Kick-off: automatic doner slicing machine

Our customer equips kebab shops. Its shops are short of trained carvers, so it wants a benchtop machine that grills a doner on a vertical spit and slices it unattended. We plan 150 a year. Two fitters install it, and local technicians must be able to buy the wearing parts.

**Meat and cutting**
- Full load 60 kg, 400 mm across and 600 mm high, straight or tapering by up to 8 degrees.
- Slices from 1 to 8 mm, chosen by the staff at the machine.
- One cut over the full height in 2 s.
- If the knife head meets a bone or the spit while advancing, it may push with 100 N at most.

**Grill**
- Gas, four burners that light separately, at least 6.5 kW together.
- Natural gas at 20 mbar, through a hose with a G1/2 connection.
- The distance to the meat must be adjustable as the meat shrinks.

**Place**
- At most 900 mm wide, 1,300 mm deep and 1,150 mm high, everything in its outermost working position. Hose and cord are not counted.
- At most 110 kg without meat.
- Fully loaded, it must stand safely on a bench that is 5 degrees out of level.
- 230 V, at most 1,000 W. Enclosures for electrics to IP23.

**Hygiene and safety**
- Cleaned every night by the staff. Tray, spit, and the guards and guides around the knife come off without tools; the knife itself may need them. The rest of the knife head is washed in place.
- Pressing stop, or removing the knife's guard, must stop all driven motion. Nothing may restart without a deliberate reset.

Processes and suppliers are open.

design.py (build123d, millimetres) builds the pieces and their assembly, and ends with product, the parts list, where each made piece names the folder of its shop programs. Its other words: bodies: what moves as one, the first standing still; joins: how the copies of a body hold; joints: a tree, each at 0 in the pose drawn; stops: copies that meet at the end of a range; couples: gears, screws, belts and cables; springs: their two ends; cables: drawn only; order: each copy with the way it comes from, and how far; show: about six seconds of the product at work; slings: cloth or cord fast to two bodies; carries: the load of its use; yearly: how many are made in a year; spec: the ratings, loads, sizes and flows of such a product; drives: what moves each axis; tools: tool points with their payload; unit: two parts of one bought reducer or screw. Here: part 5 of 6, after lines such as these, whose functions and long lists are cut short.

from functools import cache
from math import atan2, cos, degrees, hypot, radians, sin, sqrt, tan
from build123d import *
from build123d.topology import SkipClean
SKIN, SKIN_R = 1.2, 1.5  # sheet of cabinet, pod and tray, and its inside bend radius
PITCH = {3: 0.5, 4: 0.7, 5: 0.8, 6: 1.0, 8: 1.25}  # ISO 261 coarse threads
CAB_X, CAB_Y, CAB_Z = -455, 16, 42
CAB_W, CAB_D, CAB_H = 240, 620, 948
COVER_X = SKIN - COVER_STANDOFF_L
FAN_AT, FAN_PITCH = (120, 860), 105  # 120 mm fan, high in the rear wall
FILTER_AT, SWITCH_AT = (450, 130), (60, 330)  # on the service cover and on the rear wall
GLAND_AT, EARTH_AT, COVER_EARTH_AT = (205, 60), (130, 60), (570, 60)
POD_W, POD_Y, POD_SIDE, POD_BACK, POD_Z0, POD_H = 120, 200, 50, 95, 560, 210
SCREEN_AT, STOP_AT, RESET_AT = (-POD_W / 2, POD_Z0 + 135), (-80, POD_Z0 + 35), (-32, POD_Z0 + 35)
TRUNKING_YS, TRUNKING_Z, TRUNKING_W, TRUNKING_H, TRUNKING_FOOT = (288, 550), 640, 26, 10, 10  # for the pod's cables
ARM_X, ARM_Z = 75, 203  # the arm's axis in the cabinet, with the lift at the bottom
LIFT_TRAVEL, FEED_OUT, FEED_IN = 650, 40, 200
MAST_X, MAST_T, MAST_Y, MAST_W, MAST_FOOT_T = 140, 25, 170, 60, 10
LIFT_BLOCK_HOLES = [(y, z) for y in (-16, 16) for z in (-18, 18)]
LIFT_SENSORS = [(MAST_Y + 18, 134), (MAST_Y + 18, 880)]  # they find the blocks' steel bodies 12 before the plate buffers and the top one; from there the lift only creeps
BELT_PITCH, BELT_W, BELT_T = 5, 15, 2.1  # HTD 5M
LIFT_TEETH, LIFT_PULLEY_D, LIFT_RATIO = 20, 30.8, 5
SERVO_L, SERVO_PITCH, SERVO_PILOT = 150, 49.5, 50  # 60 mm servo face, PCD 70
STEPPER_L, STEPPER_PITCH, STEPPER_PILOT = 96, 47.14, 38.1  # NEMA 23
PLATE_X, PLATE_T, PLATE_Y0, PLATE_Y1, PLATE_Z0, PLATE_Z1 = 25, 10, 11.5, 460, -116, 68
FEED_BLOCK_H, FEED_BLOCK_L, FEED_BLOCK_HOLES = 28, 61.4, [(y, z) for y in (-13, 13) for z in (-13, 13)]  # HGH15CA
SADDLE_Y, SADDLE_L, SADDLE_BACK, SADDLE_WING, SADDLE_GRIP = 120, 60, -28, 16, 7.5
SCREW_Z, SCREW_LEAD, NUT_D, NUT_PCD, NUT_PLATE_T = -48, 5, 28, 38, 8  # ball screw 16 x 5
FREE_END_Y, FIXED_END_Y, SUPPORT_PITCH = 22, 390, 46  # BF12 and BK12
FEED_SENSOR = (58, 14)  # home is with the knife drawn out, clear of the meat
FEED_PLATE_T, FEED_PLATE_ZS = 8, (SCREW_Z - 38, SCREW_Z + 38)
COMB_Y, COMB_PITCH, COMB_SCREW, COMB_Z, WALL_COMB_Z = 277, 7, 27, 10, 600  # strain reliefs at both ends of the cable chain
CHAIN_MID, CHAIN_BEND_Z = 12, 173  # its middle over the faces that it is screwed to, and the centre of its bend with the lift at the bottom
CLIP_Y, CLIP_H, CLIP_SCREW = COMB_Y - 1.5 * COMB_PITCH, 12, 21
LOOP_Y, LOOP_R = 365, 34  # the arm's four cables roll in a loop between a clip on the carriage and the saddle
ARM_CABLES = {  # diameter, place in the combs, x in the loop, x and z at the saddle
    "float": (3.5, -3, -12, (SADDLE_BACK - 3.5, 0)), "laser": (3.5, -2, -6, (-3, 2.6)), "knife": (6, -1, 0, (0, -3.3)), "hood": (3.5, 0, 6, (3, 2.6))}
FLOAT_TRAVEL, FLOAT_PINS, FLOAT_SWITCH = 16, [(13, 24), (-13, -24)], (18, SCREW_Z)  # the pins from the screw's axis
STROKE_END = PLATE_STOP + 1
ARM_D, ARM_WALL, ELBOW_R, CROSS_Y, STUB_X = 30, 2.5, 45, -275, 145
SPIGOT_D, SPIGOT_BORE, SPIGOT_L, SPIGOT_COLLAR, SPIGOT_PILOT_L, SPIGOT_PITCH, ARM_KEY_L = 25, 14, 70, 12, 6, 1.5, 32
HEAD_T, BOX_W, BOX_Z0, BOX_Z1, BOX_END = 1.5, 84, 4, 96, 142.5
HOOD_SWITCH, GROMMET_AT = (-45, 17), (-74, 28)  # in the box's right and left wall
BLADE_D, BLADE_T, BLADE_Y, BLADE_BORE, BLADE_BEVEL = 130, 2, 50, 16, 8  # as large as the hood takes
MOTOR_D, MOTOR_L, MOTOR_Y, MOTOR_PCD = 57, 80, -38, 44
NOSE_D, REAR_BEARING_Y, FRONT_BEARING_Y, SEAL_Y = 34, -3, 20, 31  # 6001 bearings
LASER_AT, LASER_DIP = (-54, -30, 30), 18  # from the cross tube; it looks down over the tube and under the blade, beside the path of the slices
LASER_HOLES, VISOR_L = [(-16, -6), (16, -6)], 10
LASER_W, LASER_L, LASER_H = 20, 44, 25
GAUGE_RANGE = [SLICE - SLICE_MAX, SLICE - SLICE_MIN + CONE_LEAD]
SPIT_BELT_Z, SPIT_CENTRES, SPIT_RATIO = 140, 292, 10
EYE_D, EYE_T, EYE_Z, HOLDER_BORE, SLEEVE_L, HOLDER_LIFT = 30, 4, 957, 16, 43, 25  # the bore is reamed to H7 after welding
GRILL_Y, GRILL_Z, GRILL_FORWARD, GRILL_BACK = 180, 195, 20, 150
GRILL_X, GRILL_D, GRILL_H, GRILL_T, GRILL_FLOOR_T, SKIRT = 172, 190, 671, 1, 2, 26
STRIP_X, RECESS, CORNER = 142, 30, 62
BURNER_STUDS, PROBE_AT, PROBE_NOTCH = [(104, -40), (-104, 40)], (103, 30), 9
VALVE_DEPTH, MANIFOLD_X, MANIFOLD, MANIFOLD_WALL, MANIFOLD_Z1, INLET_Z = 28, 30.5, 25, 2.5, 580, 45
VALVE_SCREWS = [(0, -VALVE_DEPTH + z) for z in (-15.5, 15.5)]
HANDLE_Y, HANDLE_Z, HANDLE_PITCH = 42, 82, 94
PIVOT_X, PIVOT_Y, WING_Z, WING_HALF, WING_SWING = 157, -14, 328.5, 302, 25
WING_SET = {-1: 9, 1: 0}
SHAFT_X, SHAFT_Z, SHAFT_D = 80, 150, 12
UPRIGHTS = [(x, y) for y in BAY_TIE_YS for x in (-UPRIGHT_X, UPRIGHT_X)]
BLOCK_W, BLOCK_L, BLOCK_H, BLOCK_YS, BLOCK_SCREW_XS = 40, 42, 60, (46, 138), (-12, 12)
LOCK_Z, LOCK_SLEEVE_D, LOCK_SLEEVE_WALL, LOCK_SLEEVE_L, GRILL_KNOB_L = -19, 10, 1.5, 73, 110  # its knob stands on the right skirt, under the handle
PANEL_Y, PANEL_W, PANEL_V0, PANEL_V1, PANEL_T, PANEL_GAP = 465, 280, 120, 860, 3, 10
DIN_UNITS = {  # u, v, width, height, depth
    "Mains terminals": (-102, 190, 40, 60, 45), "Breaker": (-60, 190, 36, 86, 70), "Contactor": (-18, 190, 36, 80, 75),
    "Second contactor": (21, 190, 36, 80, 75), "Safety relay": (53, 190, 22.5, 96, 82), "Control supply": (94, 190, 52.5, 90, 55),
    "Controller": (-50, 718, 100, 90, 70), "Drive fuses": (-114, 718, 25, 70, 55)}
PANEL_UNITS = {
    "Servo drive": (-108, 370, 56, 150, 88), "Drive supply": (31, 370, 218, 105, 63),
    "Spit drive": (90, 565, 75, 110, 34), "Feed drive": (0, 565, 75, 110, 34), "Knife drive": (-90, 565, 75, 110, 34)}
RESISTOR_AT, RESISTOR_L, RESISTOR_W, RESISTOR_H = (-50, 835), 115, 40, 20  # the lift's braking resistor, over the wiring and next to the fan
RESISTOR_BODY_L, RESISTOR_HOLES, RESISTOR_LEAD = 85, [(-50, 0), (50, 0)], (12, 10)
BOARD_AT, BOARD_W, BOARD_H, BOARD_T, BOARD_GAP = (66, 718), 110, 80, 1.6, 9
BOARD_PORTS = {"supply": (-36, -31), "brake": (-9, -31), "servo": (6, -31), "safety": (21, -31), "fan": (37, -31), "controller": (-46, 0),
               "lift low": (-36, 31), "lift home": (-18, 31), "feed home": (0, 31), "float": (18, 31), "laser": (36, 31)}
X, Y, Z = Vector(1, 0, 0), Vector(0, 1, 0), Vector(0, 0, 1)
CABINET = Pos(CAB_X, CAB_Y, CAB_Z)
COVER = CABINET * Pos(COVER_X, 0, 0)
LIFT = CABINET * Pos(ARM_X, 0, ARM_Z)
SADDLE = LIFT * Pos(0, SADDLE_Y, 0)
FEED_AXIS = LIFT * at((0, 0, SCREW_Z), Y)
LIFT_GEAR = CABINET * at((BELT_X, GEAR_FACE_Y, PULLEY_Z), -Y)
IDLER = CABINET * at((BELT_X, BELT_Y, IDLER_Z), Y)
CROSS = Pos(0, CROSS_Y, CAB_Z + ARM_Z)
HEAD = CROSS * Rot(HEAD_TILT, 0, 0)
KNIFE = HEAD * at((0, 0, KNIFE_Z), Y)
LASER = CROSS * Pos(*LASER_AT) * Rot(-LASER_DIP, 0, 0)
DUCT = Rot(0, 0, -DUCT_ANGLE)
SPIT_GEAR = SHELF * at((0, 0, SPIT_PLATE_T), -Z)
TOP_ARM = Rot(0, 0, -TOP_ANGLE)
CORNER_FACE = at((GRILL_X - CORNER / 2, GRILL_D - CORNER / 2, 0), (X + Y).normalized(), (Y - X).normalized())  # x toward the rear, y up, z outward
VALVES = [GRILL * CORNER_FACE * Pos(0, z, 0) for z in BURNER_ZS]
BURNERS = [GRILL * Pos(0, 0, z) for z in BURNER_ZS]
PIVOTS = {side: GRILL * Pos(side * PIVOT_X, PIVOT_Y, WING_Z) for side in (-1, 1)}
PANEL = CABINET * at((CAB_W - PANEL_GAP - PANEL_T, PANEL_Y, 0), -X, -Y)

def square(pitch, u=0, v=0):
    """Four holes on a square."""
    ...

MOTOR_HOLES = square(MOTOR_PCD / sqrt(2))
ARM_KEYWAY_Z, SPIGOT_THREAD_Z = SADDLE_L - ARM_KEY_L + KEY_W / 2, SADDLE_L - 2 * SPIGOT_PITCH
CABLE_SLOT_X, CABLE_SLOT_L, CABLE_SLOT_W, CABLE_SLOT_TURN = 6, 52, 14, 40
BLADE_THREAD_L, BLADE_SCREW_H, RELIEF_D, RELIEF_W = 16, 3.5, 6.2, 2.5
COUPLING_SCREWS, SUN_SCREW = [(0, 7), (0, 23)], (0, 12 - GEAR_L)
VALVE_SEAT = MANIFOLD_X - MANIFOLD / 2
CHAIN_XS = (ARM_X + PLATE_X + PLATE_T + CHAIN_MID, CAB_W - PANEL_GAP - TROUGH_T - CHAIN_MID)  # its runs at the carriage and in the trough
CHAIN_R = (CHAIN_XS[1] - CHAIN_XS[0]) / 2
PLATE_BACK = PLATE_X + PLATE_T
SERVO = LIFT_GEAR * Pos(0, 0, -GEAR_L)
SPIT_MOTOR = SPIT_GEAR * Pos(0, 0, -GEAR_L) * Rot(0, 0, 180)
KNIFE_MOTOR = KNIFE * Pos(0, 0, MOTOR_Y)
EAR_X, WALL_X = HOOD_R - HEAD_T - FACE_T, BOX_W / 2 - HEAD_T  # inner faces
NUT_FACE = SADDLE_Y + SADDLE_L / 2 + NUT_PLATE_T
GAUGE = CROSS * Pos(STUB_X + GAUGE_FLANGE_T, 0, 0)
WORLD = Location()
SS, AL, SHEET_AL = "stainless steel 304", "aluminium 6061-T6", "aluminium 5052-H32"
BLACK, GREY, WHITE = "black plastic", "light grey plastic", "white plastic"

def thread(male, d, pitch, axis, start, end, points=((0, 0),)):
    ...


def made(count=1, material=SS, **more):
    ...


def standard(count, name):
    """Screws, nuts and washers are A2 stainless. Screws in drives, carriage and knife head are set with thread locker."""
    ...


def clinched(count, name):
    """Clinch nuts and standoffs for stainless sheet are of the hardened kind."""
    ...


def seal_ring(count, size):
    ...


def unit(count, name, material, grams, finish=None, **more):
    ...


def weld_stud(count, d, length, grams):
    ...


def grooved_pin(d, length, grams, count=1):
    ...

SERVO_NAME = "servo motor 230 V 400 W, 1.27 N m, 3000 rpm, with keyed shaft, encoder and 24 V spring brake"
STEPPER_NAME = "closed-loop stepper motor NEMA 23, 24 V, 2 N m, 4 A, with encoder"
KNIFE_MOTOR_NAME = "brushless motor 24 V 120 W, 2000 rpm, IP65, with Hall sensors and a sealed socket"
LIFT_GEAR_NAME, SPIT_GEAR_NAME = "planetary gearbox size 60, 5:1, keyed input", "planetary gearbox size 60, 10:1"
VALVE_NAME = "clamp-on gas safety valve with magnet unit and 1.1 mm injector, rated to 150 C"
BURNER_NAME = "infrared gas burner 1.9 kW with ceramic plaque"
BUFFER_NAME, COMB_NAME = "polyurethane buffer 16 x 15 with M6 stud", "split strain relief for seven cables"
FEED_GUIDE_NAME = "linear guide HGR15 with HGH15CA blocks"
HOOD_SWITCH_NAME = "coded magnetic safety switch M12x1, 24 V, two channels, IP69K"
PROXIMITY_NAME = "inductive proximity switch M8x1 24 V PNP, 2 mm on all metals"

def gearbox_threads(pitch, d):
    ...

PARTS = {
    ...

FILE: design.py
    "Lift block": unit(2, "linear guide HGR20 with HGH20CA blocks", "bearing steel 100Cr6", 300, threads=thread(False, 5, PITCH[5], Z, 30, 24, LIFT_BLOCK_HOLES)),
    "Stop block": made(4, AL), "Lift stop screw": standard(4, "ISO4762 M6x60"),
    "Lift buffer": unit(2, BUFFER_NAME, "TPU", 8, "black rubber", threads=thread(True, 6, PITCH[6], Z, 0, -12)),
    "Buffer post": made(2, AL), "Buffer post screw": standard(2, "ISO7380 M6x16"),
    "Plate buffer": unit(2, BUFFER_NAME, "TPU", 8, "black rubber", threads=thread(True, 6, PITCH[6], Z, 0, -12)),
    "Lift sensor": unit(2, PROXIMITY_NAME, SS, 15, threads=thread(True, 8, 1, Z, 0, 45)), "Lift sensor nut": standard(2, "ISO4035 M8x1"),
    "Gearbox plate": made(1, AL), "Gearbox plate screw": standard(2, "ISO4762 M5x12"),
    "Lift gearbox": unit(1, LIFT_GEAR_NAME, AL, 620, threads=gearbox_threads(SERVO_PITCH, 5)),
    "Lift sun gear": unit(1, LIFT_GEAR_NAME, "alloy steel 42CrMo4", 70, threads=thread(False, 5, PITCH[5], X, -12.5, -7, [SUN_SCREW])),
    "Lift sun screw": standard(1, "ISO4026 M5x5"), "Lift gear output": unit(1, LIFT_GEAR_NAME, "alloy steel 42CrMo4", 260),
    "Lift gearbox screw": standard(4, "ISO4762 M5x20"),
    "Lift motor": unit(1, SERVO_NAME, AL, 1350, "black paint"), "Lift rotor": unit(1, SERVO_NAME, "steel C45", 400),
    "Lift motor screw": standard(4, "ISO4762 M5x16"),
    "Lift pulley": unit(1, "timing pulley HTD 5M, 20 teeth, bore 14 keyed", AL, 30, threads=thread(False, 4, PITCH[4], X, -13, -7)),
    "Lift pulley screw": standard(1, "ISO4026 M4x5"),
    "Lift belt": unit(1, "timing belt HTD 1830-5M-15, polyurethane with steel cords", "TPU", 125, "black rubber"),
    "Idler plate": made(1, AL), "Idler plate screw": standard(2, "ISO4762 M5x20"), "Idler plate washer": standard(2, "ISO7089 M5"),
    "Idler": unit(1, "toothed idler HTD 5M, 20 teeth, with two ball bearings", AL, 28),
    "Idler hub": unit(1, "toothed idler HTD 5M, 20 teeth, with two ball bearings", "bearing steel 100Cr6", 25), "Idler screw": standard(1, "ISO4762 M8x35"),
    "Idler washer": standard(1, "ISO7089 M8"), "Tension screw": standard(1, "ISO7380 M5x16"),
    "Carriage": made(1, AL), "Carriage screw": standard(8, "ISO4762 M5x10"), "Belt block": made(1, AL),
    "Belt clamp": unit(1, "toothed clamp plate for HTD 5M-15", AL, 22, threads=thread(False, 4, PITCH[4], X, 0, 6, square(24))),
    "Belt clamp screw": standard(4, "ISO4762 M4x40"),
    "Nose plate": made(), "Nose screw": standard(2, "ISO4762 M4x12"), "Slider standoff": clinched(4, "STANDOFF M3x10"), "Backing plate": made(),
    "Slider": made(1, "acetal (POM)", finish="#ccd27a plastic"), "Slider screw": standard(4, "ISO4762 M3x20"),
    "Feed rail": unit(2, FEED_GUIDE_NAME, "bearing steel 100Cr6", 565), "Feed rail screw": standard(14, "ISO4762 M4x16"),
    "Feed block": unit(4, FEED_GUIDE_NAME, "bearing steel 100Cr6", 180, threads=thread(False, 4, PITCH[4], Z, 28, 23, FEED_BLOCK_HOLES)),
    "Feed stop screw": standard(4, "ISO4762 M6x55"), "Feed buffer": unit(2, BUFFER_NAME, "TPU", 8, "black rubber", threads=thread(True, 6, PITCH[6], Z, 0, -12)),
    "Feed sensor": unit(1, PROXIMITY_NAME + ", short", SS, 10, threads=thread(True, 8, 1, Z, 0, 24)), "Feed sensor nut": standard(1, "ISO4035 M8x1"),
    "Carriage comb": unit(1, COMB_NAME, "PA6 V0", 15, BLACK), "Carriage comb screw": standard(2, "ISO4762 M4x25"),
    "Free support": unit(1, "bearing unit BF12", "steel C45", 280, "blackened steel"), "Free race": unit(1, "bearing unit BF12", "bearing steel 100Cr6", 8),
    "Fixed support": unit(1, "bearing unit BK12 with lock nut", "steel C45", 370, "blackened steel"),
    "Fixed race": unit(1, "bearing unit BK12 with lock nut", "bearing steel 100Cr6", 40), "Support screw": standard(6, "ISO4762 M6x40"),
    "Ball screw": unit(1, "ball screw 16 x 5 with flange nut", "bearing steel 100Cr6", 560),
    "Ball nut": unit(1, "ball screw 16 x 5 with flange nut", "bearing steel 100Cr6", 190), "Ball nut screw": standard(4, "ISO7380 M5x16"),
    "Nut plate": made(), "Stop sleeve": made(2), "Float spring": made(2, "spring steel"),
    "Float pin": unit(2, "shoulder screw ISO 7379 6 x 50, M5", "alloy steel 42CrMo4", 14, "blackened steel", threads=thread(True, 5, PITCH[5], Z, 0, -9.5)),
    "Float bush": unit(2, "flanged dry plain bush 7 x 9 x 8, bronze lined with PTFE", "phosphor bronze", 2.1),
    "Float switch": unit(1, PROXIMITY_NAME + ", short", SS, 10, threads=thread(True, 8, 1, Z, 0, 24)), "Float switch nut": standard(1, "ISO4035 M8x1"),
    "Feed coupling": unit(1, "jaw coupling 25 x 30, bores 10 and 8", AL, 32, threads=thread(False, 4, PITCH[4], X, -12.5, -4, COUPLING_SCREWS)),
    "Feed set screw": standard(2, "ISO4026 M4x6"),
    "Feed motor plate": made(1, AL), "Feed plate screw": standard(2, "ISO4762 M5x20"),
    "Cable clip": unit(1, "split clamp for four cables", "PA6 V0", 5, BLACK), "Clip screw": standard(2, "ISO4762 M4x20"),
    "Arm plug": unit(1, "split cable grommet for a 14 mm bore, three holes", "rubber NBR", 2, "black rubber"),
    "Feed motor": unit(1, STEPPER_NAME, AL, 900, "black paint"), "Feed rotor": unit(1, STEPPER_NAME, "steel C45", 300),
    "Feed motor screw": standard(4, "ISO4762 M4x12"),
    "Saddle": made(1, AL), "Saddle screw": standard(16, "ISO4762 M4x12"),

    "Saddle clip": unit(1, "P-clip for a 3.5 mm cable", "PA6 V0", 0.5, BLACK), "Saddle clip screw": standard(1, "ISO7380 M4x8"),
    "Arm spigot": made(threads=thread(True, SPIGOT_D, SPIGOT_PITCH, Z, SPIGOT_THREAD_Z, SPIGOT_L)), "Arm key": unit(1, "parallel key DIN 6885 8 x 7 x 32", "steel C45", 13),
    "Arm nut": unit(1, "slotted lock nut KM5, M25 x 1.5, self-locking", SS, 28, threads=thread(False, SPIGOT_D, SPIGOT_PITCH, Z, 0, 7)),
    "Arm tube": made(), "Elbow": unit(1, "weld elbow 30 x 2.5, radius 45", SS, 120), "Cross tube": made(),
    "Head box": made(), "Face plate": made(), "Deflector": made(), "End frame": made(), "End gasket": made(1, "silicone", finish="grey plastic"),
    "Deflector cheek": made(), "Deflector stud": weld_stud(2, 5, 12, 1.7), "Deflector nut": standard(2, "DIN466 M5"),
    "End cover": made(), "End screw": standard(4, "ISO7380 M3x6"),
    "Head pan": made(), "Pan nut": clinched(2, "CLINCH M3"), "Pan washer": (2, {"bought": "NYLON M3"}), "Pan screw": standard(2, "ISO7380 M3x6"),
    "Box grommet": unit(1, "sealing grommet for a 9 mm hole", "rubber NBR", 1, "black rubber"), "Hood nut": clinched(2, "CLINCH M5"),
    "Hood switch": unit(1, HOOD_SWITCH_NAME, SS, 25, threads=thread(True, 12, 1, Z, 0, -18)), "Hood switch nut": standard(1, "ISO4035 M12x1"),
    "Hood magnet": unit(1, "coded magnet for a safety switch, potted", "PBT-GF30", 9, BLACK), "Magnet stud": weld_stud(1, 4, 10, 0.9), "Magnet nut": standard(1, "ISO4032 M4"),
    "Laser bracket": made(), "Laser screw": standard(2, "ISO7380 M3x6"),
    "Laser sensor": unit(1, "laser distance sensor 24 V 1 W, 30 to 400 mm, analogue current output, IP67", "aluminium A380", 40, "dark grey paint",
                         threads=thread(False, 3, PITCH[3], X, -LASER_W / 2, 6 - LASER_W / 2, LASER_HOLES)),
    "Nose ring": seal_ring(1, "31.5x1.5"), "Screw seal": unit(4, "bonded sealing washer M4, stainless with an FKM lip", SS, 0.2),
    "Spindle housing": made(1, AL), "Spindle": made(threads=thread(False, 8, 1.25, Z, BLADE_Y + 1.8, BLADE_Y + 1.8 - BLADE_THREAD_L)),
    "Knife bearing inner": standard(2, "BEARING 6001"), "Knife bearing outer": standard(2, "BEARING 6001"), "Inner spacer": made(), "Outer spacer": made(),
    "Circlip": unit(1, "circlip DIN 472 28 x 1.2", "stainless spring steel 301", 1.8),
    "Knife seal": unit(1, "lip seal 16 x 28 x 7, food grade", "rubber FKM", 4, "black rubber"),
    "Knife coupling": unit(1, "jaw coupling 22 x 30, bores 8 and 8", AL, 25, threads=thread(False, 4, PITCH[4], X, -11, -4, COUPLING_SCREWS)),
    "Knife set screw": standard(2, "ISO4026 M4x6"),
    "Knife motor": unit(1, KNIFE_MOTOR_NAME, AL, 700, "black paint", threads=thread(False, 4, PITCH[4], Z, 0, -12, MOTOR_HOLES)),
    "Knife rotor": unit(1, KNIFE_MOTOR_NAME, "steel C45", 230), "Knife motor screw": standard(4, "ISO4017 M4x65"), "Drive pin": grooved_pin(3, 8, 0.4),
    "Blade": made(1, "stainless steel 420"), "Blade screw": made(threads=thread(True, 8, 1.25, Z, -13, -RELIEF_W)),
    "Hood": made(), "Blade guard": made(), "Hood rib": made(2),
    "Hood knob": unit(2, "knurled thumb screw M5 with stainless stud", "acetal (POM)", 3, WHITE, threads=thread(True, 5, PITCH[5], Z, 0, -8)),
    "Gauge flange": made(), "Gauge plate": made(), "Gauge bar": made(),
    "Gauge knob": unit(2, "knurled thumb screw M6 with stainless stud", "acetal (POM)", 7, WHITE, threads=thread(True, 6, PITCH[6], Z, 0, -12)),
    "Duct flange": made(), "Duct": made(), "Duct floor": made(), "Duct bolt": standard(4, "ISO4762 M6x35"), "Post washer": standard(8, "ISO7089 M6"),
    "Post nut": standard(8, "ISO7040 M6"), "Belt cover": made(), "Belt cover nut": clinched(4, "CLINCH M4"), "Belt cover screw": standard(4, "ISO7380 M4x6"),
    "Hub": made(), "Hub cap": made(), "Hub screw": standard(4, "ISO4762 M4x16"), "Hub dowel": grooved_pin(4, 14, 1.4),
    "Hub bearing inner": standard(2, "BEARING 6005"), "Hub bearing outer": standard(2, "BEARING 6005"),
    "Hub seal": unit(1, "lip seal 25 x 40 x 5, food grade", "rubber FKM", 7, "black rubber"),
    "Hub shaft": made(), "Hub key": unit(1, "parallel key DIN 6885 8 x 7 x 16", "steel C45", 6),
    "Hub pulley": unit(1, "timing pulley HTD 5M, 36 teeth, bore 25 keyed", AL, 90), "Spit socket": made(), "Socket pin": grooved_pin(6, 35, 7.7),
    "Spit belt": unit(1, "timing belt HTD 720-5M-15, polyurethane with steel cords", "TPU", 50, "black rubber"),
    "Motor shelf": made(), "Shelf leg": made(), "Shelf nut": clinched(4, "CLINCH M5"),
    "Spit motor plate": made(), "Shelf washer": standard(4, "ISO7089 M5"), "Shelf screw": standard(4, "ISO4762 M5x10"),
    "Spit gearbox": unit(1, SPIT_GEAR_NAME, AL, 620, threads=gearbox_threads(STEPPER_PITCH, 4)),
    "Spit sun gear": unit(1, SPIT_GEAR_NAME, "alloy steel 42CrMo4", 90, threads=thread(False, 5, PITCH[5], X, -12.5, -4, [SUN_SCREW])),
    "Spit sun screw": standard(1, "ISO4026 M5x8"), "Spit gear output": unit(1, SPIT_GEAR_NAME, "alloy steel 42CrMo4", 260),
    "Spit gearbox screw": standard(4, "ISO4762 M5x12"), "Pinion screw": standard(1, "ISO4026 M4x5"),
    "Spit pinion": unit(1, "timing pulley HTD 5M, 18 teeth, bore 14 keyed", AL, 22, threads=thread(False, 4, PITCH[4], X, -12, -7)),
    "Spit motor": unit(1, STEPPER_NAME, AL, 900, "black paint"), "Spit rotor": unit(1, STEPPER_NAME, "steel C45", 300),
    "Spit motor screw": standard(4, "ISO4762 M4x12"),
    "Spit": made(), "Spit collar": made(), "Plate pin": grooved_pin(4, 8, 0.8), "Meat plate": made(),
    "Top pad": made(), "Pad stud": weld_stud(4, 6, 35, 6.5), "Top arm": made(), "Top cap": made(), "Eye": made(), "Holder bush": made(),
    "Holder sleeve": made(), "Holder ring": seal_ring(1, "15.5x1.5"),
    "Holder liner": unit(1, "dry plain bush 10 x 12 x 15, bronze lined with PTFE", "phosphor bronze", 3.5),
    "Grill shaft": made(2, "hardened shaft steel", finish="chrome"), "Shaft screw": standard(4, "ISO7380 M5x12"),
    "Stop collar": unit(4, "shaft collar DIN 705 A 12", SS, 24, threads=thread(False, 6, PITCH[6], X, -11, -6, [(0, 6)])),
    "Collar screw": standard(4, "ISO4026 M6x8"),
    "Bush block": made(4, AL), "Ball bushing": unit(4, "linear ball bushing LMS12UU, stainless, with wiper seals", "stainless steel 420", 36),
    "Keeper washer": unit(4, "large washer ISO 7093 M4", SS, 0.8), "Keeper screw": standard(4, "ISO7380 M4x10"),
    "Slide clamp": made(1, AL), "Clamp screw": standard(1, "ISO4762 M5x12"), "Lock sleeve": made(),
    "Grill knob": unit(1, "knurled thumb screw M6 x 110, stainless", SS, 65, threads=thread(True, 6, PITCH[6], Z, 0, -GRILL_KNOB_L)),
    "Brake plunger": unit(4, "spring plunger M6 with acetal tip, 15 N", SS, 2, threads=thread(True, 6, 1, Z, 1, 14)), "Block screw": standard(8, "ISO4762 M5x12"),
    "Grill floor": made(), "Grill left side": made(), "Grill right side": made(), "Burner panel": made(), "Grill top": made(), "Mesh lip": made(2),
    "Mesh guard": unit(4, "mesh guard for a 1.9 kW burner, heat-resistant steel", SS, 64, "#7d756c paint"),
    "Ledge": made(3), "Ledge standoff": standard(6, "STANDOFF M4x25"), "Ledge screw": standard(6, "ISO7380 M4x8"),
    "Burner": unit(4, BURNER_NAME, "stainless steel 430", 450),
    "Burner plaque": unit(4, BURNER_NAME, "ceramic", 230, "#94785c paint"),
    "Burner stud": weld_stud(8, 4, 10, 0.9),
    "Burner nut": unit(8, "serrated flange nut DIN 6923 M4, stainless", SS, 1.3, threads=thread(False, 4, PITCH[4], Z, 0, 4.6)),
    "Thermocouple": unit(4, "flame thermocouple M6 with bent tip", "copper", 6, threads=thread(True, 6, 0.75, Z, 0, 8)), "Probe nut": standard(4, "ISO4035 M6x0.75"),
    "Valve panel": made(), "Left side nut": clinched(4, "CLINCH M4"), "Right side nut": clinched(6, "CLINCH M4"), "Valve panel nut": clinched(2, "CLINCH M4"),
    "Valve panel screw": standard(4, "ISO7380 M4x6"), "Rear strap": made(2), "Strap screw": standard(4, "ISO7380 M4x6"),
    "Manifold": made(), "Manifold cap": made(), "Manifold foot": made(), "Manifold screw": standard(2, "ISO7380 M5x8"), "Gas inlet": made(),
    "Gas valve": unit(4, VALVE_NAME, "brass CW617N", 150, threads=thread(True, 12, 1, Z, 0, 8) + thread(False, 4, PITCH[4], X, 8, VALVE_SEAT, VALVE_SCREWS)),
    "Valve ring": seal_ring(4, "8x1.5"), "Valve strap": unit(4, "clamp strap for a gas valve on a 25 mm square manifold", SS, 12), "Valve screw": standard(8, "ISO4762 M4x35"),
    "Valve plug": unit(4, VALVE_NAME, "brass CW617N", 35), "Valve nut": standard(4, "ISO4035 M12x1"),
    "Gas knob": unit(4, "gas valve knob 42 for an 8 mm D spindle", "PA6-GF30", 16, BLACK),
    "Handle": unit(1, "bridge handle 94, M6 inserts", "bakelite", 45, BLACK, threads=thread(False, 6, 1, X, 0, 14, [(0, -HANDLE_PITCH / 2), (0, HANDLE_PITCH / 2)])),
    "Handle screw": standard(2, "ISO4762 M6x12"), "Wing bracket": made(4), "Bracket screw": standard(4, "ISO7380 M4x8"),
    "Left wing": made(), "Right wing": made(), "Wing lug": made(4), "Wave washer": standard(4, "DIN137 M5"), "Pivot spacer": made(4),
    "Pivot screw": standard(4, "ISO7380 M5x35"), "Pivot washer": standard(4, "ISO7089 M5"),
    "Pivot nut": unit(4, "all-metal lock nut ISO 7042 M5, stainless", SS, 1.3, threads=thread(False, 5, PITCH[5], Z, 0, 5)),
    "Tray": made(), "Tray left side": made(), "Tray right side": made(), "Front insert": made(), "Rear insert": made(), "Slotted cover": made(),
}


def all_of(*names):
    """The copies of these pieces; a name that ends in a number is one copy."""
    return [copy for name in names for copy in ([f"{name}-{k + 1}" for k in range(PARTS[name][0])] if name in PARTS else [name])]


def joined(how, name, *others):
    """Every copy of a piece, joined to every copy of the others."""
    return [[a, b, how] for a in all_of(name) for b in all_of(*others)]


def paired(how, first, second):
    """Each copy of one piece, joined to the copy of the other that has its number."""
    return [[a, b, how] for a, b in zip(all_of(first), all_of(second))]


def put(*names, way=Z, travel=60, frame=WORLD, **more):
    return {"put": all_of(*names), "from": heading(frame, way), "travel": travel, **more}


def put_by(names, *path):
    """Several straight moves, from its place outward."""
    return {"put": all_of(names) if isinstance(names, str) else names, "path": [list(move) for move in path]}


def group(name, *steps):
    return {"group": name, "steps": list(steps)}


def point(frame, *p):
    return [round(v, 3) for v in (frame * Pos(*p)).position]


def heading(frame, way):
    return [round(v, 5) for v in (frame * Pos(way)).position - frame.position]


# ------------------------------------------------------------------ wiring
def cable(d, finish, *corners):
    """A cable through corners (body, point), each rounded to 3.3 diameters or to the radius that it names."""
    spots = [Vector(c[1]) for c in corners]
    ways = [(b - a).normalized() for a, b in zip(spots, spots[1:])]
    through = [(corners[0][0], spots[0], ways[0])]
    for corner, spot, before, after in zip(corners[1:], spots[1:], ways, ways[1:]):
        reach = (corner[2] if len(corner) > 2 else 3.3 * d) * tan(radians(before.get_angle(after)) / 2)
        through += [(corner[0], spot - before * reach, before), (corner[0], spot + after * reach, after)][:1 + (reach > 0.5)]
    through.append((corners[-1][0], spots[-1], ways[-1]))
    return {"d": d, "finish": finish, "through": [[body, [round(v, 2) for v in spot], [round(v, 4) for v in way]] for body, spot, way in through]}


def spots_on(body, frame, *points):
    return [(body, point(frame, *p[:3]), *p[3:]) for p in points]


def in_cabinet(*points):
    return spots_on("frame", CABINET, *points)


def on_panel(*points):
    return spots_on("frame", PANEL, *points)


def on_lift(*points):
    return spots_on("lift", LIFT, *points)


UNITS = {**DIN_UNITS, **PANEL_UNITS}
LANES = (112, 266, 478, 646, 794)  # heights of the cable lanes under, between and over the rows of the panel
FRONT_LANE, MIDDLE_LANE, REAR_LANE, TOP, BOTTOM = 146, -45, -146, 1, -1
UNDER_CHAIN = 100  # the height at which fixed cables pass under the cable chain and its trough
PANEL_X = CAB_W - PANEL_GAP - PANEL_T


def terminal(name, side, du, w):
    """From a unit's top or bottom terminals into the next lane; w is the cable's height over the panel."""
    u, v, _, h, _ = UNITS[name]
    lane = min((at_v for at_v in LANES if (at_v - v) * side > 0), key=lambda at_v: abs(at_v - v))
    return [(u + du, v + side * h / 2, w), (u + du, lane, w)]


def port(name, w):
    """From a plug of the interface board into the next lane."""
    u, v = (a + b for a, b in zip(BOARD_AT, BOARD_PORTS[name]))
    return [(u, v, BOARD_GAP + BOARD_T), (u, v, w), (u, LANES[4] if v > BOARD_AT[1] else LANES[3], w)]


def to_side(start, side_lane, v=None):
    """On along the lane to the panel's edge, and up or down that to height v."""
    _, lane, w = start[-1]
    return on_panel(*start, (side_lane, lane, w), *([(side_lane, v, w)] if v else []))


def link(d, finish, start, end, side_lane=FRONT_LANE):
    if start[-1][1] == end[-1][1]:
        return cable(d, finish, *on_panel(*start, *end[::-1]))
    return cable(d, finish, *to_side(start, side_lane), *to_side(end, side_lane)[::-1])


def to_carriage(d, finish, start, k, *rest):
    """Through the cable chain and the strain reliefs at its ends."""
    y, (moving, fixed), z, r = COMB_Y + COMB_PITCH * k, CHAIN_XS, CHAIN_BEND_Z - CHAIN_R, CHAIN_R - 1
    return cable(d, finish, *on_panel(*start), *in_cabinet((fixed, y, start[-1][1]), (fixed, y, WALL_COMB_Z - 10), (fixed, y, z, r), (moving, y, z, r)),
                 *on_lift((PLATE_BACK + CHAIN_MID, y, COMB_Z - 20), (PLATE_BACK + CHAIN_MID, y, COMB_Z + 14)), *rest)


def to_saddle(name, start, *rest):
    """Over the carriage's top edge to the saddle."""
    d, k, loop_x, (x, z) = ARM_CABLES[name]
    y, top = COMB_Y + COMB_PITCH * k, PLATE_Z1 + CLIP_H / 2
    return to_carriage(d, POWER if d > 4 else SIGNAL, start, k, *on_lift((PLATE_BACK + 23, y, top), (loop_x, y, top), (loop_x, LOOP_Y, top, LOOP_R),
                       (x, LOOP_Y, z, LOOP_R)), *spots_on("arm", SADDLE, (x, SADDLE_L, z)), *rest)


def to_head(name, start, exit_x, rise, *rest):
    """On through the arm, and out of the cross tube's slot into the head, straight on for the length rise."""
    x, z = ARM_CABLES[name][3]
    return to_saddle(name, start, *spots_on("arm", CROSS, (CAB_X + ARM_X + x, x, z, ELBOW_R - x), (exit_x, x, z)),
                     *spots_on("arm", HEAD * Rot(CABLE_SLOT_TURN, 0, 0), (exit_x, 0, rise)), *rest)


def to_feed_motor(d, finish, du, w, k, socket, z):
    y = PLATE_Y1 + FEED_PLATE_T + STEPPER_L - socket
    return to_carriage(d, finish, terminal("Feed drive", TOP, du, w), k,
                       *on_lift((PLATE_BACK + CHAIN_MID, COMB_Y + COMB_PITCH * k, z), (PLATE_BACK + CHAIN_MID, y, z), (0, y, z), (0, y, SCREW_Z + 38.5)))


def to_pod(start, k, spot, depth):
    """Through the trunking on the service cover. A loop on the rear wall, behind the feed motor's path, lets the cover be set down before the plugs are pulled."""
    (u, v), x, y, z = spot, SKIN + TRUNKING_H / 2, 603 + 5 * k, TRUNKING_Z + 6 * k
    return cable(4, SIGNAL, *to_side(start, REAR_LANE, z), *in_cabinet((110, y, z), (110, y, 450), (30, y, 450), (30, y, z)),
                 *spots_on("frame", COVER, (x, TRUNKING_YS[1] + 20, z), (x, POD_Y + 52, z), (u, POD_Y + 52, z), (u, POD_Y + 52, v), (u, POD_Y + depth, v)))


def under_chain(start, y, z):
    """Down the front lane, under the cable chain, and up again beyond it to the height z."""
    x = PANEL_X - start[-1][2]
    return [*to_side(start, FRONT_LANE, UNDER_CHAIN), *in_cabinet((x, y, UNDER_CHAIN), (x, y, z))]


def to_spit_motor(d, start, socket):
    x, y, z = point(CABINET.inverse() * SPIT_MOTOR, 0, 38.5, socket - STEPPER_L)
    return cable(d, POWER if d > 4 else SIGNAL, *under_chain(start, 220, z), *in_cabinet((x + 10, y + 33, z), (x, y, z)))


def to_servo(d, finish, start, side_lane, socket, dx):
    x, y, z = point(CABINET.inverse() * SERVO, dx, 40, socket - SERVO_L)
    return cable(d, finish, *to_side(start, side_lane, LANES[0] + 4), *in_cabinet((x, y, LANES[0] + 4), (x, y, z)))


def to_resistor(start):
    """Up the panel's rear edge, inside the rear lane and under the cables that cross to it."""
    (u, v), (dv, w), edge = RESISTOR_AT, RESISTOR_LEAD, REAR_LANE + 9
    return cable(5, POWER, *to_side(start, edge), *on_panel((edge, v + dv, w), (u - RESISTOR_BODY_L / 2, v + dv, w)))


def to_lift_sensor(name, y, z):
    start = port(name, 26)
    way = under_chain(start, y, z) if z < WALL_COMB_Z else [*to_side(start, FRONT_LANE, z), *in_cabinet((233, 285, z), (233, y, z))]
    return cable(3.5, SIGNAL, *way, *in_cabinet((MAST_X + 42, y, z)))


def flame_lead(burner_at, valve_at):
    """From a thermocouple to the magnet unit that holds its valve open."""
    x, z = PROBE_AT
    return cable(2.5, "copper", *spots_on("grill", burner_at, (x, RECESS + GRILL_T + 16, z), (x, 66, z), (125, 90, z), (125, 90, -55)),
                 *spots_on("grill", valve_at, (0, -55, -VALVE_DEPTH), (0, -32, -VALVE_DEPTH)))


MAINS, POWER, SIGNAL, EARTH = "black rubber", "#d86a14 plastic", "grey plastic", "#58a832 plastic"

# Rails
#   230 V 10 A: cord, gland, terminals, main switch, breaker. From the breaker: the control supply and, through two contactors in series, servo drive and drive supply.
#   24 V 25 A: drive supply, through fuses of 4, 4 and 16 A, to the spit, feed and knife drives. They take 2.5 + 2.5 + 7 A, and 2.5 + 2.5 + 15 A at most
#   (the knife's peak of 1.1 N m is 13.5 A). The supply's leads are 4 mm2, the knife's 2.5 mm2.
#   24 V 2.5 A: control supply to the interface board, which fuses it for controller, screen, safety relay, contactors, brake, fan and sensors.
#   Earth: terminals to the cabinet's stud, and on to the service cover's; the chassis is welded to the cabinet. Servo, servo drive and drive supply
#   are earthed through their cables. Carriage, arm, head and pod carry 24 V only, and the grill has no supply.
# Loads
#   Lift motor and encoder: servo drive, two cables. Lift brake: interface board, fed through the safety relay and opened by the servo drive once it holds the load.
#   Braking resistor: servo drive, one cable from its DC link's brake switch, 4 A at 400 V in pulses.
#   Feed and spit motors and encoders: their stepper drives, two cables each. Knife motor and Hall sensors: knife drive, one hybrid cable through the arm.
#   Four proximity switches, laser sensor and fan: interface board, a cable each. Screen and the four drives: controller, a cable each.
#   The laser's 4 to 20 mA pass the board unloaded, to the controller's analogue input.
#   Thermocouples: the magnet units of their gas valves, a coaxial lead each.
#   Stop button and hood switch, two channels in series, and reset button: safety relay. Its instant contacts make servo and knife drive brake and tell the
#   controller, which stops feed and spit; 0.5 s later it drops both contactors and the brake. Nothing starts again before a reset and a new start at the screen.
# The seven cables of the carriage run in the cable chain; the fixed ones are tied into lanes that keep clear of it and of the carriage.
CABLES = [
    cable(8, MAINS, *in_cabinet((GLAND_AT[0], CAB_D + 220, 4 - CAB_Z), (GLAND_AT[0], CAB_D + 110, 4 - CAB_Z), (GLAND_AT[0], CAB_D + 60, GLAND_AT[1]),
                                (GLAND_AT[0], PANEL_Y + 110, GLAND_AT[1])), *on_panel(terminal("Mains terminals", BOTTOM, -8, PANEL_X - GLAND_AT[0])[0])),
    cable(3, EARTH, *on_panel(*terminal("Mains terminals", BOTTOM, 8, 18)),
          *in_cabinet((EARTH_AT[0], CAB_D - 40, LANES[0]), (EARTH_AT[0], CAB_D - 4, LANES[0] - 20), (EARTH_AT[0], CAB_D - 4, EARTH_AT[1] + 4))),
    cable(3, EARTH, *in_cabinet((EARTH_AT[0] - 4, CAB_D - 4, EARTH_AT[1]), (30, CAB_D - 4, EARTH_AT[1]), (30, CAB_D - 10, 280),
                                (COVER_X + 4, COVER_EARTH_AT[0], 280), (COVER_X + 4, COVER_EARTH_AT[0], COVER_EARTH_AT[1] + 4))),
    cable(6, MAINS, *on_panel(*terminal("Mains terminals", TOP, -8, 20)),
          *in_cabinet((108, 598, LANES[1]), (108, 598, SWITCH_AT[1]), (SWITCH_AT[0] + 14, 598, SWITCH_AT[1]))),
    cable(6, MAINS, *on_panel(*terminal("Breaker", TOP, -8, 20)), *in_cabinet((150, 565, LANES[1] + 8), (112, 585, LANES[1] + 8),
                                                                            (112, 585, SWITCH_AT[1]), (SWITCH_AT[0] + 14, 585, SWITCH_AT[1]))),
    link(6, MAINS, terminal("Breaker", BOTTOM, 6, 22), terminal("Contactor", BOTTOM, 8, 22)),
    link(6, MAINS, terminal("Breaker", BOTTOM, -8, 14), terminal("Control supply", BOTTOM, 0, 14)),
    link(6, MAINS, terminal("Contactor", TOP, -10, 14), terminal("Second contactor", TOP, 10, 14)),
    link(6, MAINS, terminal("Second contactor", BOTTOM, -10, 30), terminal("Servo drive", BOTTOM, 20, 30), REAR_LANE),
    link(6, MAINS, terminal("Second contactor", BOTTOM, 10, 21), terminal("Drive supply", BOTTOM, 70, 21)),
    link(4, SIGNAL, terminal("Safety relay", TOP, -7, 28), terminal("Contactor", TOP, 10, 28)),
    link(4, SIGNAL, terminal("Safety relay", BOTTOM, 7, 28), terminal("Second contactor", BOTTOM, 0, 28)),
    link(4, SIGNAL, terminal("Safety relay", TOP, 0, 6), terminal("Servo drive", BOTTOM, 8, 6)),
    link(4, SIGNAL, terminal("Safety relay", TOP, -7, 10), terminal("Knife drive", BOTTOM, -26, 10), REAR_LANE),
    link(7, POWER, terminal("Drive supply", TOP, -20, 8), terminal("Drive fuses", BOTTOM, -8, 8), MIDDLE_LANE),
    link(5, POWER, terminal("Drive fuses", BOTTOM, -8, 30), terminal("Spit drive", TOP, -10, 30)),
    link(5, POWER, terminal("Drive fuses", BOTTOM, 8, 23), terminal("Feed drive", TOP, -10, 23)),
    link(6, POWER, terminal("Drive fuses", BOTTOM, 0, 15), terminal("Knife drive", TOP, 30, 15)),
    link(4, POWER, terminal("Control supply", TOP, 0, 28), port("supply", 28)),
    link(4, SIGNAL, terminal("Safety relay", TOP, 7, 24), port("safety", 24)),
    cable(4, SIGNAL, *on_panel(*port("controller", 26)[:2], (0, BOARD_AT[1], 26))),
    link(4, SIGNAL, terminal("Controller", BOTTOM, 40, 12), terminal("Spit drive", TOP, -25, 12)),
    link(4, SIGNAL, terminal("Controller", BOTTOM, -7, 17), terminal("Feed drive", TOP, -25, 17)),
    link(4, SIGNAL, terminal("Controller", BOTTOM, -27, 17), terminal("Knife drive", TOP, -25, 17)),
    link(4, SIGNAL, terminal("Controller", BOTTOM, -40, 24), terminal("Servo drive", TOP, 0, 24), REAR_LANE),
    link(4, SIGNAL, port("servo", 29), terminal("Servo drive", TOP, 14, 29), REAR_LANE),
    to_servo(6, POWER, terminal("Servo drive", BOTTOM, 2, 14), REAR_LANE, 30, -3),
    to_servo(4, SIGNAL, terminal("Servo drive", BOTTOM, 0, 24), REAR_LANE, 10, 0),
    to_servo(4, SIGNAL, port("brake", 33), FRONT_LANE, 30, 4),
    to_resistor(terminal("Servo drive", TOP, -14, 16)),
    to_spit_motor(5, terminal("Spit drive", BOTTOM, 22, 12), 30),
    to_spit_motor(4, terminal("Spit drive", BOTTOM, 12, 19), 10),
    to_lift_sensor("lift low", *LIFT_SENSORS[0]),
    to_lift_sensor("lift home", *LIFT_SENSORS[1]),
    cable(4, SIGNAL, *to_side(port("fan", 26), REAR_LANE, FAN_AT[1]), *in_cabinet((FAN_AT[0] + 60, PANEL_Y - REAR_LANE, FAN_AT[1]))),
    to_pod(terminal("Controller", TOP, 0, 16), 1, SCREEN_AT, 30),
    to_pod(terminal("Safety relay", TOP, 0, 32), 0, STOP_AT, 36),
    to_pod(terminal("Safety relay", TOP, -7, 19), -1, RESET_AT, 36),
    to_feed_motor(5, POWER, 10, 8, 3, 30, 45),
    to_feed_motor(4, SIGNAL, 24, 22, 2, 10, 52),
    to_carriage(3.5, SIGNAL, port("feed home", 22), 1, *on_lift((42, COMB_Y + COMB_PITCH, 56), (42, 90, 56), (60, FEED_SENSOR[0], 50), (60, *FEED_SENSOR),
                (PLATE_X + 22.5, *FEED_SENSOR))),
    to_saddle("float", port("float", 34), *spots_on("arm", SADDLE, (ARM_CABLES["float"][3][0], -2, 0), (-51, FLOAT_SWITCH[0], -22), (-51, *FLOAT_SWITCH),
                                                    (-NUT_D / 2 - 25, *FLOAT_SWITCH))),
    to_head("knife", terminal("Knife drive", TOP, 20, 26), 35, 92,
            *spots_on("arm", KNIFE_MOTOR, (0, -MOTOR_D / 2 - 5, 38 - MOTOR_L), (0, -MOTOR_D / 2 - 5, 18 - MOTOR_L))),
    to_head("laser", port("laser", 30), -16, 21, *spots_on("arm", HEAD, (-27, *GROMMET_AT), (LASER_AT[0], *GROMMET_AT)),
            *spots_on("arm", LASER, (0, -LASER_L / 2 - 16, -8), (0, -LASER_L / 2, -8))),
    to_head("hood", [*terminal("Safety relay", TOP, 7, 6), (FRONT_LANE, LANES[1], 6), (FRONT_LANE, LANES[3], 6)], 10, 20,
            *spots_on("arm", HEAD, (12, *HOOD_SWITCH), (BOX_W / 2 - 18, *HOOD_SWITCH))),
    *map(flame_lead, BURNERS, VALVES),
]

# ------------------------------------------------------------------ the product
KNIFE_WAY, CORNER_WAY = heading(KNIFE, Z), heading(CORNER_FACE, Z)
SPIT_PINION_AT = point(SPIT_GEAR, 0, 0, 0)
LIFT_DEGREES_A_MM = 360 / (LIFT_TEETH * BELT_PITCH)
VALVE_NUMBERS = range(1, len(VALVES) + 1)
FLANGE_STANDOFFS = all_of("Cover standoff")[:12]
SILL_STANDOFFS, SILL_NUTS = (all_of("Cover standoff")[12:15], all_of("Cover standoff")[15:]), (all_of("Sill nut")[:4], all_of("Sill nut")[4:])

BODIES = {
    "frame": all_of("Long rail"),
    "lift": all_of("Carriage", "Lift block", "Carriage screw", "Belt block", "Belt clamp", "Belt clamp screw", "Nose plate", "Nose screw", "Slider standoff",
                   "Backing plate", "Slider", "Upper bellows", "Slider screw", "Chain end",
                   "Feed rail", "Feed rail screw", "Stop block-3", "Stop block-4", "Feed stop screw", "Feed buffer",
                   "Feed sensor", "Feed sensor nut", "Carriage comb", "Carriage comb screw", "Free support", "Fixed support", "Support screw", "Feed motor plate",
                   "Feed plate screw", "Cable clip", "Clip screw", "Feed motor", "Feed motor screw"),
    "lift pulley": all_of("Lift pulley", "Lift pulley screw", "Lift gear output"),
    "lift rotor": all_of("Lift rotor", "Lift sun gear", "Lift sun screw"),
    "idler": all_of("Idler"),
    "feed screw": all_of("Ball screw", "Free race", "Fixed race", "Feed coupling", "Feed set screw", "Feed rotor"),
    "feed nut": all_of("Ball nut", "Ball nut screw", "Nut plate", "Float pin", "Stop sleeve"),
    "arm": all_of("Saddle", "Feed block", "Saddle screw", "Float bush", "Float spring", "Float switch", "Float switch nut", "Arm spigot", "Arm key", "Arm nut",
                  "Arm plug", "Arm tube", "Elbow", "Cross tube", "Head box", "Face plate", "Deflector", "End frame", "End gasket", "End cover", "End screw",
                  "Saddle clip", "Saddle clip screw", "Deflector cheek", "Deflector stud", "Deflector nut",
                  "Head pan", "Pan nut", "Pan washer", "Pan screw", "Box grommet", "Hood switch", "Hood switch nut", "Laser bracket", "Laser sensor", "Laser screw",
                  "Spindle housing", "Nose ring", "Knife bearing outer", "Outer spacer", "Circlip", "Knife seal", "Knife motor", "Screw seal", "Knife motor screw",
                  "Hood", "Blade guard", "Hood rib", "Magnet stud", "Hood magnet", "Magnet nut", "Hood nut", "Hood knob", "Gauge flange", "Gauge knob"),
    "knife": all_of("Spindle", "Knife bearing inner", "Inner spacer", "Knife coupling", "Knife set screw", "Knife rotor", "Drive pin", "Blade", "Blade screw"),
    "gauge": all_of("Gauge plate", "Gauge bar"),
    "spit": all_of("Hub shaft", "Hub bearing inner", "Hub key", "Hub pulley", "Spit socket", "Socket pin", "Spit", "Spit collar", "Plate pin", "Meat plate"),
    "spit pinion": all_of("Spit pinion", "Pinion screw", "Spit gear output"),
    "spit rotor": all_of("Spit rotor", "Spit sun gear", "Spit sun screw"),
    "holder": all_of("Holder sleeve", "Holder liner"),
    "grill": all_of("Grill floor", "Bush block", "Ball bushing", "Keeper washer", "Keeper screw", "Brake plunger", "Block screw", "Slide clamp", "Clamp screw",
                    "Lock sleeve", "Grill knob", "Grill left side", "Grill right side", "Burner panel", "Grill top", "Mesh lip", "Mesh guard", "Ledge",
                    "Ledge standoff", "Ledge screw", "Burner", "Burner plaque", "Burner stud", "Burner nut", "Thermocouple", "Probe nut",
                    "Valve panel", "Left side nut", "Right side nut", "Valve panel nut", "Valve panel screw", "Rear strap", "Strap screw", "Manifold",
                    "Manifold cap", "Manifold foot", "Manifold screw", "Gas inlet", "Gas valve", "Valve ring", "Valve strap", "Valve screw", "Valve nut",
                    "Handle", "Handle screw", "Wing bracket", "Bracket screw", "Wave washer", "Pivot spacer", "Pivot screw", "Pivot washer", "Pivot nut"),
    "left wing": all_of("Left wing", "Wing lug-1", "Wing lug-2"),
    "right wing": all_of("Right wing", "Wing lug-3", "Wing lug-4"),
    **{f"tap {k}": [f"Valve plug-{k}", f"Gas knob-{k}"] for k in VALVE_NUMBERS},
}

# Welds are TIG, but drip sheet, bellows ends, trunking, mesh guards and their lips are spot welded, and studs are stud welded.
JOINS = [
    *joined("weld", "Long rail", "Cabinet tie", "Cabinet floor"), *joined("weld", "Middle rail", "Cabinet tie", "Cabinet floor"),
    *joined("weld", "Bay tie", "Middle rail", "Side rail", "Drip sheet"),
    *joined("weld", "Bay tie-1", "Tray runner"),
    *[[f"Upright-{k + 1}", other, "weld"] for k, _ in enumerate(UPRIGHTS) for other in (f"Bay tie-{k // 2 + 1}", f"Carrier side-{k % 2 + 1}")],
    *joined("weld", "Carrier side", "Carrier bar"), *joined("weld", "Cabinet floor", "Post", "Motor shelf", "Shelf leg", "Cabinet shell"),
    *joined("weld", "Motor shelf", "Shelf leg"), *joined("weld", "Pod back", "Pod", "Pod cap", "Service cover"),
    *joined("weld", "Cabinet shell", "Cabinet lid", "Bellows end", "Fan hood"), *joined("weld", "Pod", "Pod cap", "Service cover"),
    *joined("crimp", "Long rail-1", "Rivet nut-1", "Rivet nut-2"), *joined("crimp", "Middle rail-1", "Rivet nut-3", "Rivet nut-4"),
    *joined("crimp", "Side rail", "Rivet nut-5", "Rivet nut-6"), *paired("glue", "Tray runner", "Runner foot"),
    *[[tube, plug, "press"] for tube, plug in zip(["Long rail-1"] * 2 + ["Middle rail-1"] * 2 + ["Side rail-1"] * 2 + all_of("Upright"), all_of("Tube plug"))],
    *joined("press", "Cabinet shell", "Shell nut", "Wall nut", "Fan nut", "Panel standoff", "Comb standoff", *FLANGE_STANDOFFS),
    *[pair for k in (0, 1) for pair in joined("press", f"Sill-{k + 1}", *SILL_NUTS[k], *SILL_STANDOFFS[k])],
    *joined("press", "Service cover", "Filter nut"), *joined("glue", "Service cover", "Cover gasket"),
    *joined("weld", "Cabinet shell", "Earth stud-1"), *joined("weld", "Service cover", "Earth stud-2", "Trunking"),
    *joined("press", "Cabinet floor", "Floor nut", "Foot dowel"), *joined("press", "Mast foot", "Foot dowel"),
    *joined("press", "Pod", "Screen nut"), *joined("press", "Panel", "Board standoff", "Panel nut"), *joined("press", "Motor shelf", "Shelf nut"),
    *joined("snap", "DIN rail-1", "Mains terminals", "Breaker", "Contactor"), *joined("snap", "DIN rail-2", "Second contactor", "Safety relay", "Control supply"),
    *joined("snap", "DIN rail-3", "Controller", "Drive fuses"),
    *joined("press", "Nose plate", "Slider standoff"), *joined("press", "Arm spigot", "Arm plug"), *joined("snap", "Box grommet", "Head box"),
    *joined("press", "Ball screw", "Free race", "Fixed race"),
    *joined("press", "Saddle", "Float bush"), *joined("weld", "Arm tube", "Arm spigot"),
    *joined("weld", "Elbow", "Arm tube", "Cross tube"), *joined("weld", "Cross tube", "Head box", "Face plate", "Gauge flange"),
    *joined("weld", "Head box", "Face plate", "End frame", "Laser bracket", "Deflector stud"), *joined("weld", "Head pan", "Head box", "End frame", "Cross tube"),
    *joined("weld", "Deflector cheek", "Deflector"), *joined("weld", "Hood", "Blade guard", "Hood rib", "Magnet stud"),
    *joined("weld", "Gauge plate", "Gauge bar"), *joined("press", "Spindle housing", "Knife bearing outer", "Knife seal"),
    *joined("press", "Spindle", "Knife bearing inner", "Drive pin"), *joined("snap", "Circlip", "Spindle housing"),
    *joined("press", "Face plate", "Hood nut"), *joined("press", "Head box", "Pan nut"),
    *joined("weld", "Duct", "Duct floor", "Duct flange", "Hub"), *joined("weld", "Duct floor", "Duct flange"), *joined("press", "Duct", "Belt cover nut"),
    *joined("press", "Hub", "Hub seal", "Hub dowel"),
    *joined("press", "Hub shaft", "Hub bearing inner", "Hub key", "Socket pin"), *joined("press", "Spit socket", "Socket pin"),
    *joined("rests", "Spit", "Hub shaft"), *joined("weld", "Spit", "Spit collar"), *joined("press", "Spit collar", "Plate pin"),
    *joined("rests", "Meat plate", "Spit collar"),
    *joined("weld", "Top pad", "Pad stud"), *joined("weld", "Top arm", "Top pad", "Top cap"), *joined("weld", "Eye", "Top cap", "Holder bush"),
    *joined("press", "Holder sleeve", "Holder liner"),
    *joined("weld", "Grill floor", "Grill left side", "Grill right side", "Burner panel"),
    *joined("weld", "Grill top", "Grill left side", "Grill right side", "Burner panel"),
    *joined("weld", "Burner panel", "Grill left side", "Grill right side", "Mesh lip", "Mesh guard"),
    *joined("weld", "Burner panel", "Ledge standoff", "Burner stud"),
    *joined("press", "Grill left side", "Left side nut"), *joined("press", "Grill right side", "Right side nut"), *joined("press", "Valve panel", "Valve panel nut"),
    *joined("weld", "Manifold", "Manifold cap", "Manifold foot", "Gas inlet"), *paired("press", "Valve plug", "Gas knob"),
    *joined("weld", "Left wing", "Wing lug-1", "Wing lug-2"), *joined("weld", "Right wing", "Wing lug-3", "Wing lug-4"),
    *joined("weld", "Tray", "Tray left side", "Tray right side"), *joined("rests", "Tray", "Tray runner"),
    *joined("rests", "Front insert", "Tray"), *joined("rests", "Rear insert", "Tray"), *joined("rests", "Slotted cover", "Front insert"),
]


def joint(name, kind, base, moves, where, axis, **more):
    return {"name": name, "type": kind, "on": base, "moves": moves, "at": where, "axis": list(axis), **more}


def swing(side):
    return [-WING_SWING - side * WING_SET[side], WING_SWING - side * WING_SET[side]]

# At the very bottom the posts of the plate buffers bar the saddle's way to the meat plate, so the feed has its whole range only above them.
JOINTS = [
    joint("lift", "slide", "frame", "lift", point(LIFT, MAST_X - ARM_X, MAST_Y, 0), Z, range=[0, LIFT_TRAVEL]),
    joint("feed", "slide", "lift", "feed nut", point(FEED_AXIS, 0, 0, NUT_FACE), Y, range=[-FEED_OUT, FEED_IN], after={"lift": STROKE_END}),
    joint("float", "slide", "feed nut", "arm", point(SADDLE, 0, 0, SCREW_Z), Y, range=[-FLOAT_TRAVEL, 0]),
    joint("knife", "hinge", "arm", "knife", point(KNIFE, 0, 0, FRONT_BEARING_Y), KNIFE_WAY),
    joint("spit", "hinge", "frame", "spit", [0, 0, SPIT_BELT_Z], Z),
    joint("lift pulley", "hinge", "frame", "lift pulley", point(LIFT_GEAR, 0, 0, 0), Y),
    joint("lift rotor", "hinge", "frame", "lift rotor", point(SERVO, 0, 0, 0), Y),
    joint("idler", "hinge", "frame", "idler", point(IDLER, 0, 0, 0), Y),
    joint("feed screw", "hinge", "lift", "feed screw", point(FEED_AXIS, 0, 0, FIXED_END_Y + 12), Y),
    joint("spit pinion", "hinge", "frame", "spit pinion", SPIT_PINION_AT, Z),
    joint("spit rotor", "hinge", "frame", "spit rotor", point(SPIT_MOTOR, 0, 0, 0), Z),
    joint("gauge", "slide", "arm", "gauge", point(GAUGE, 0, 0, 0), Y, range=GAUGE_RANGE, holds_by=["Gauge knob-1", "Gauge plate-1"]),
    joint("holder", "slide", "frame", "holder", [0, 0, EYE_Z], Z, range=[0, HOLDER_LIFT], lifts_off=True, holds_by=["Holder ring-1", "Holder sleeve-1"]),
    joint("grill", "slide", "frame", "grill", [0, GRILL_Y + BLOCK_YS[0], SHAFT_Z], Y, range=[-GRILL_FORWARD, GRILL_BACK],
          holds_by=["Slide clamp-1", "Grill shaft-2"]),
    joint("left wing", "hinge", "grill", "left wing", point(PIVOTS[-1], 0, 0, WING_HALF), Z, range=swing(-1), holds_by=["Wave washer-2", "Wing lug-2"]),
    joint("right wing", "hinge", "grill", "right wing", point(PIVOTS[1], 0, 0, WING_HALF), Z, range=swing(1), holds_by=["Wave washer-4", "Wing lug-4"]),
    *[joint(f"tap {k}", "hinge", "grill", f"tap {k}", point(spot, 0, 0, -VALVE_DEPTH), CORNER_WAY, range=[0, 90], holds_by=[f"Valve plug-{k}", f"Gas valve-{k}"])
      for k, spot in zip(VALVE_NUMBERS, VALVES)],
]

STOPS = [
    ("lift", 0, "Carriage-1", "Lift buffer-1"), ("lift", LIFT_TRAVEL, "Carriage-1", "Lift buffer-2"),
    ("feed", -FEED_OUT, "Saddle-1", "Feed buffer-1"), ("feed", FEED_IN, "Saddle-1", "Feed buffer-2"),
    ("float", 0, "Saddle-1", "Nut plate-1"), ("float", -FLOAT_TRAVEL, "Float bush-1", "Stop sleeve-1"),
    *[("gauge", end, "Gauge plate-1", "Gauge knob-1") for end in GAUGE_RANGE],
    ("holder", 0, "Holder sleeve-1", "Holder bush-1"),
    ("grill", -GRILL_FORWARD, "Bush block-1", "Stop collar-1"), ("grill", GRILL_BACK, "Bush block-2", "Stop collar-2"),
    *[("left wing", end, "Wing lug-2", "Grill left side-1") for end in swing(-1)], *[("right wing", end, "Wing lug-4", "Grill right side-1") for end in swing(1)],
    *[(f"tap {k}", end, f"Valve plug-{k}", f"Gas valve-{k}") for k in VALVE_NUMBERS for end in (0, 90)],
]

PAST_FLANGE = [(-35, 0, 0), (0, 40, 0), (-220, 0, 0)]
PAST_SHELF = [(-12, 0, 0), (0, 0, 80), (0, 40, 0), (-240, 0, 0)]
OFF_SHELF = [(0, 0, 20), (0, 3, 0), (-240, 0, 0)]
OFF_REAR_WALL = [(0, -45, 0), (-240, 0, 0)]
OUT_OF_BOX = [(-WALL_X + 3, 0, 0), heading(HEAD, 25 * Z), heading(HEAD, -140 * Y)]

ORDER = [
    # the welded chassis and cabinet
    put("Long rail", "Middle rail"), put("Cabinet tie"), put("Bay tie"), put("Side rail"), put("Tray runner", way=-Z), put("Upright"), put("Drip sheet", travel=160),
    put("Carrier side"), put("Carrier bar"),
    group("floor", put("Cabinet floor"), put("Floor nut", way=-Z, travel=15)), put("@floor"), put("Shelf leg"),
    group("shelf", put("Motor shelf"), put("Shelf nut", way=-Z, travel=15)), put("@shelf", travel=140),
    *[group(f"post {k}", put(f"Post-{k}"), put(*all_of("Post sleeve")[4 * k - 4:4 * k], way=-X, travel=30)) for k in (1, 2)], put("@post 1"), put("@post 2"),
    group("shell", put("Cabinet shell"), put("Shell nut", "Fan nut", way=Y, travel=15), put(*FLANGE_STANDOFFS, way=X, travel=15), put("Wall nut", way=-X, travel=15),
          put("Panel standoff", "Comb standoff", way=X, travel=20), put("Earth stud-1", way=-Y, travel=25), put("Bellows end", way=-Y), put("Fan hood", way=Y)),
    put("@shell", travel=1000), put("Cabinet lid"), put("Badge screw", way=-Y), put("Wall screw", way=X),
    put("Rivet nut", way=-Z), put("Levelling foot", "Runner foot", way=-Z),
    put(*all_of("Tube plug")[0:6:2], way=-Y, travel=20), put(*all_of("Tube plug")[1:6:2], way=Y, travel=20), put(*all_of("Tube plug")[6:], travel=20),
    # hub, duct, spit drive and top arm
    group("duct", put("Hub"), group("channel", put("Duct"), put(*all_of("Belt cover nut")[:2], way=Y, frame=DUCT, travel=10),
                                    put(*all_of("Belt cover nut")[2:], way=-Y, frame=DUCT, travel=10), put("Duct floor", way=-Z)),
          put("@channel", way=-X, frame=DUCT), put("Duct flange", way=-X), put("Hub seal"), put("Hub dowel", way=-Z)),
    put_by("@duct", (10, 0, 0), (0, -200, 0)), put("Duct bolt", way=X, travel=40),
    put_by(["Post washer-1", "Post washer-2"], *PAST_SHELF), put_by(["Post nut-1", "Post nut-2"], *PAST_SHELF),
    put("Post washer-3", "Post washer-4", way=-X, travel=260), put("Post nut-3", "Post nut-4", way=-X, travel=260),
    group("top arm", put("Top pad"), put("Pad stud", way=-X), put("Top arm", way=X), put("Top cap", way=X, frame=TOP_ARM), put("Eye", way=X, frame=TOP_ARM),
          put("Holder bush", way=-Z), {"put": ["Holder ring-1"], "in_place": "opened"}),
    put("@top arm", way=X), put_by(all_of("Post washer")[4:], *PAST_FLANGE), put_by(all_of("Post nut")[4:], *PAST_FLANGE),
    group("hub shaft", put("Hub shaft"), put("Hub bearing outer-2", "Hub bearing inner-2"), put("Hub key", way=X), put("Hub pulley", way=-Z),
          put("Hub bearing outer-1", "Hub bearing inner-1", way=-Z)),
    put("@hub shaft", way=-Z, travel=100),
    group("spit drive", put("Spit gearbox", "Spit sun gear", "Spit gear output"), put("Spit motor plate", way=-Z), put("Spit gearbox screw", way=-Z),
          put("Spit pinion", way=-Z), put("Pinion screw", way=-X, frame=SPIT_GEAR),
          put("Spit motor", "Spit rotor"), put("Spit motor screw", travel=110), put("Spit sun screw", way=-X, frame=SPIT_GEAR)),
    put_by("@spit drive", (0, 0, 45), (0, 30, 0), (-260, 0, 0)),
    # the belt is pushed along the duct, and up round the shaft's lower end while the hub's cap and the belt cover are off
    {"put": ["Spit belt-1"], "in_place": "threaded"}, put("Hub cap", way=-Z), put("Hub screw", way=-Z, travel=25), put("Spit socket"), put("Socket pin", way=X),
    put_by("Shelf washer", *OFF_SHELF), put_by("Shelf screw", *OFF_SHELF),
    put("Belt cover", way=-Z), put(*all_of("Belt cover screw")[:2], way=-Y, frame=DUCT), put(*all_of("Belt cover screw")[2:], way=Y, frame=DUCT),
    # electrics
    group("panel", put("Panel"), put("Board standoff", "Panel nut", way=X), put("DIN rail", way=-X), put("DIN screw", way=-X), put(*DIN_UNITS, way=-X), put(*PANEL_UNITS, "Braking resistor", way=-X),
          put("Drive screw", way=-X, travel=100), put("Interface board", way=-X), put("Board screw", way=-X)),
    put_by("@panel", (-10, 0, 0), (0, -30, 0), (-260, 0, 0)), put_by("Panel screw", (-150, 0, 0), (0, -10, 0), (-100, 0, 0)),
    put("Chain trough", way=-X, travel=260), put("Trough screw", way=-X, travel=260),
    put_by("Fan", (0, -40, 0), (-220, 0, 0)), put_by("Fan screw", *OFF_REAR_WALL), put("Mains gland", way=Y),
    put_by("Gland nut", *OFF_REAR_WALL), put("Main switch", way=Y), put_by("Switch nut", *OFF_REAR_WALL),
    put_by("Earth lug-1", *OFF_REAR_WALL), put_by("Earth nut-1", *OFF_REAR_WALL),
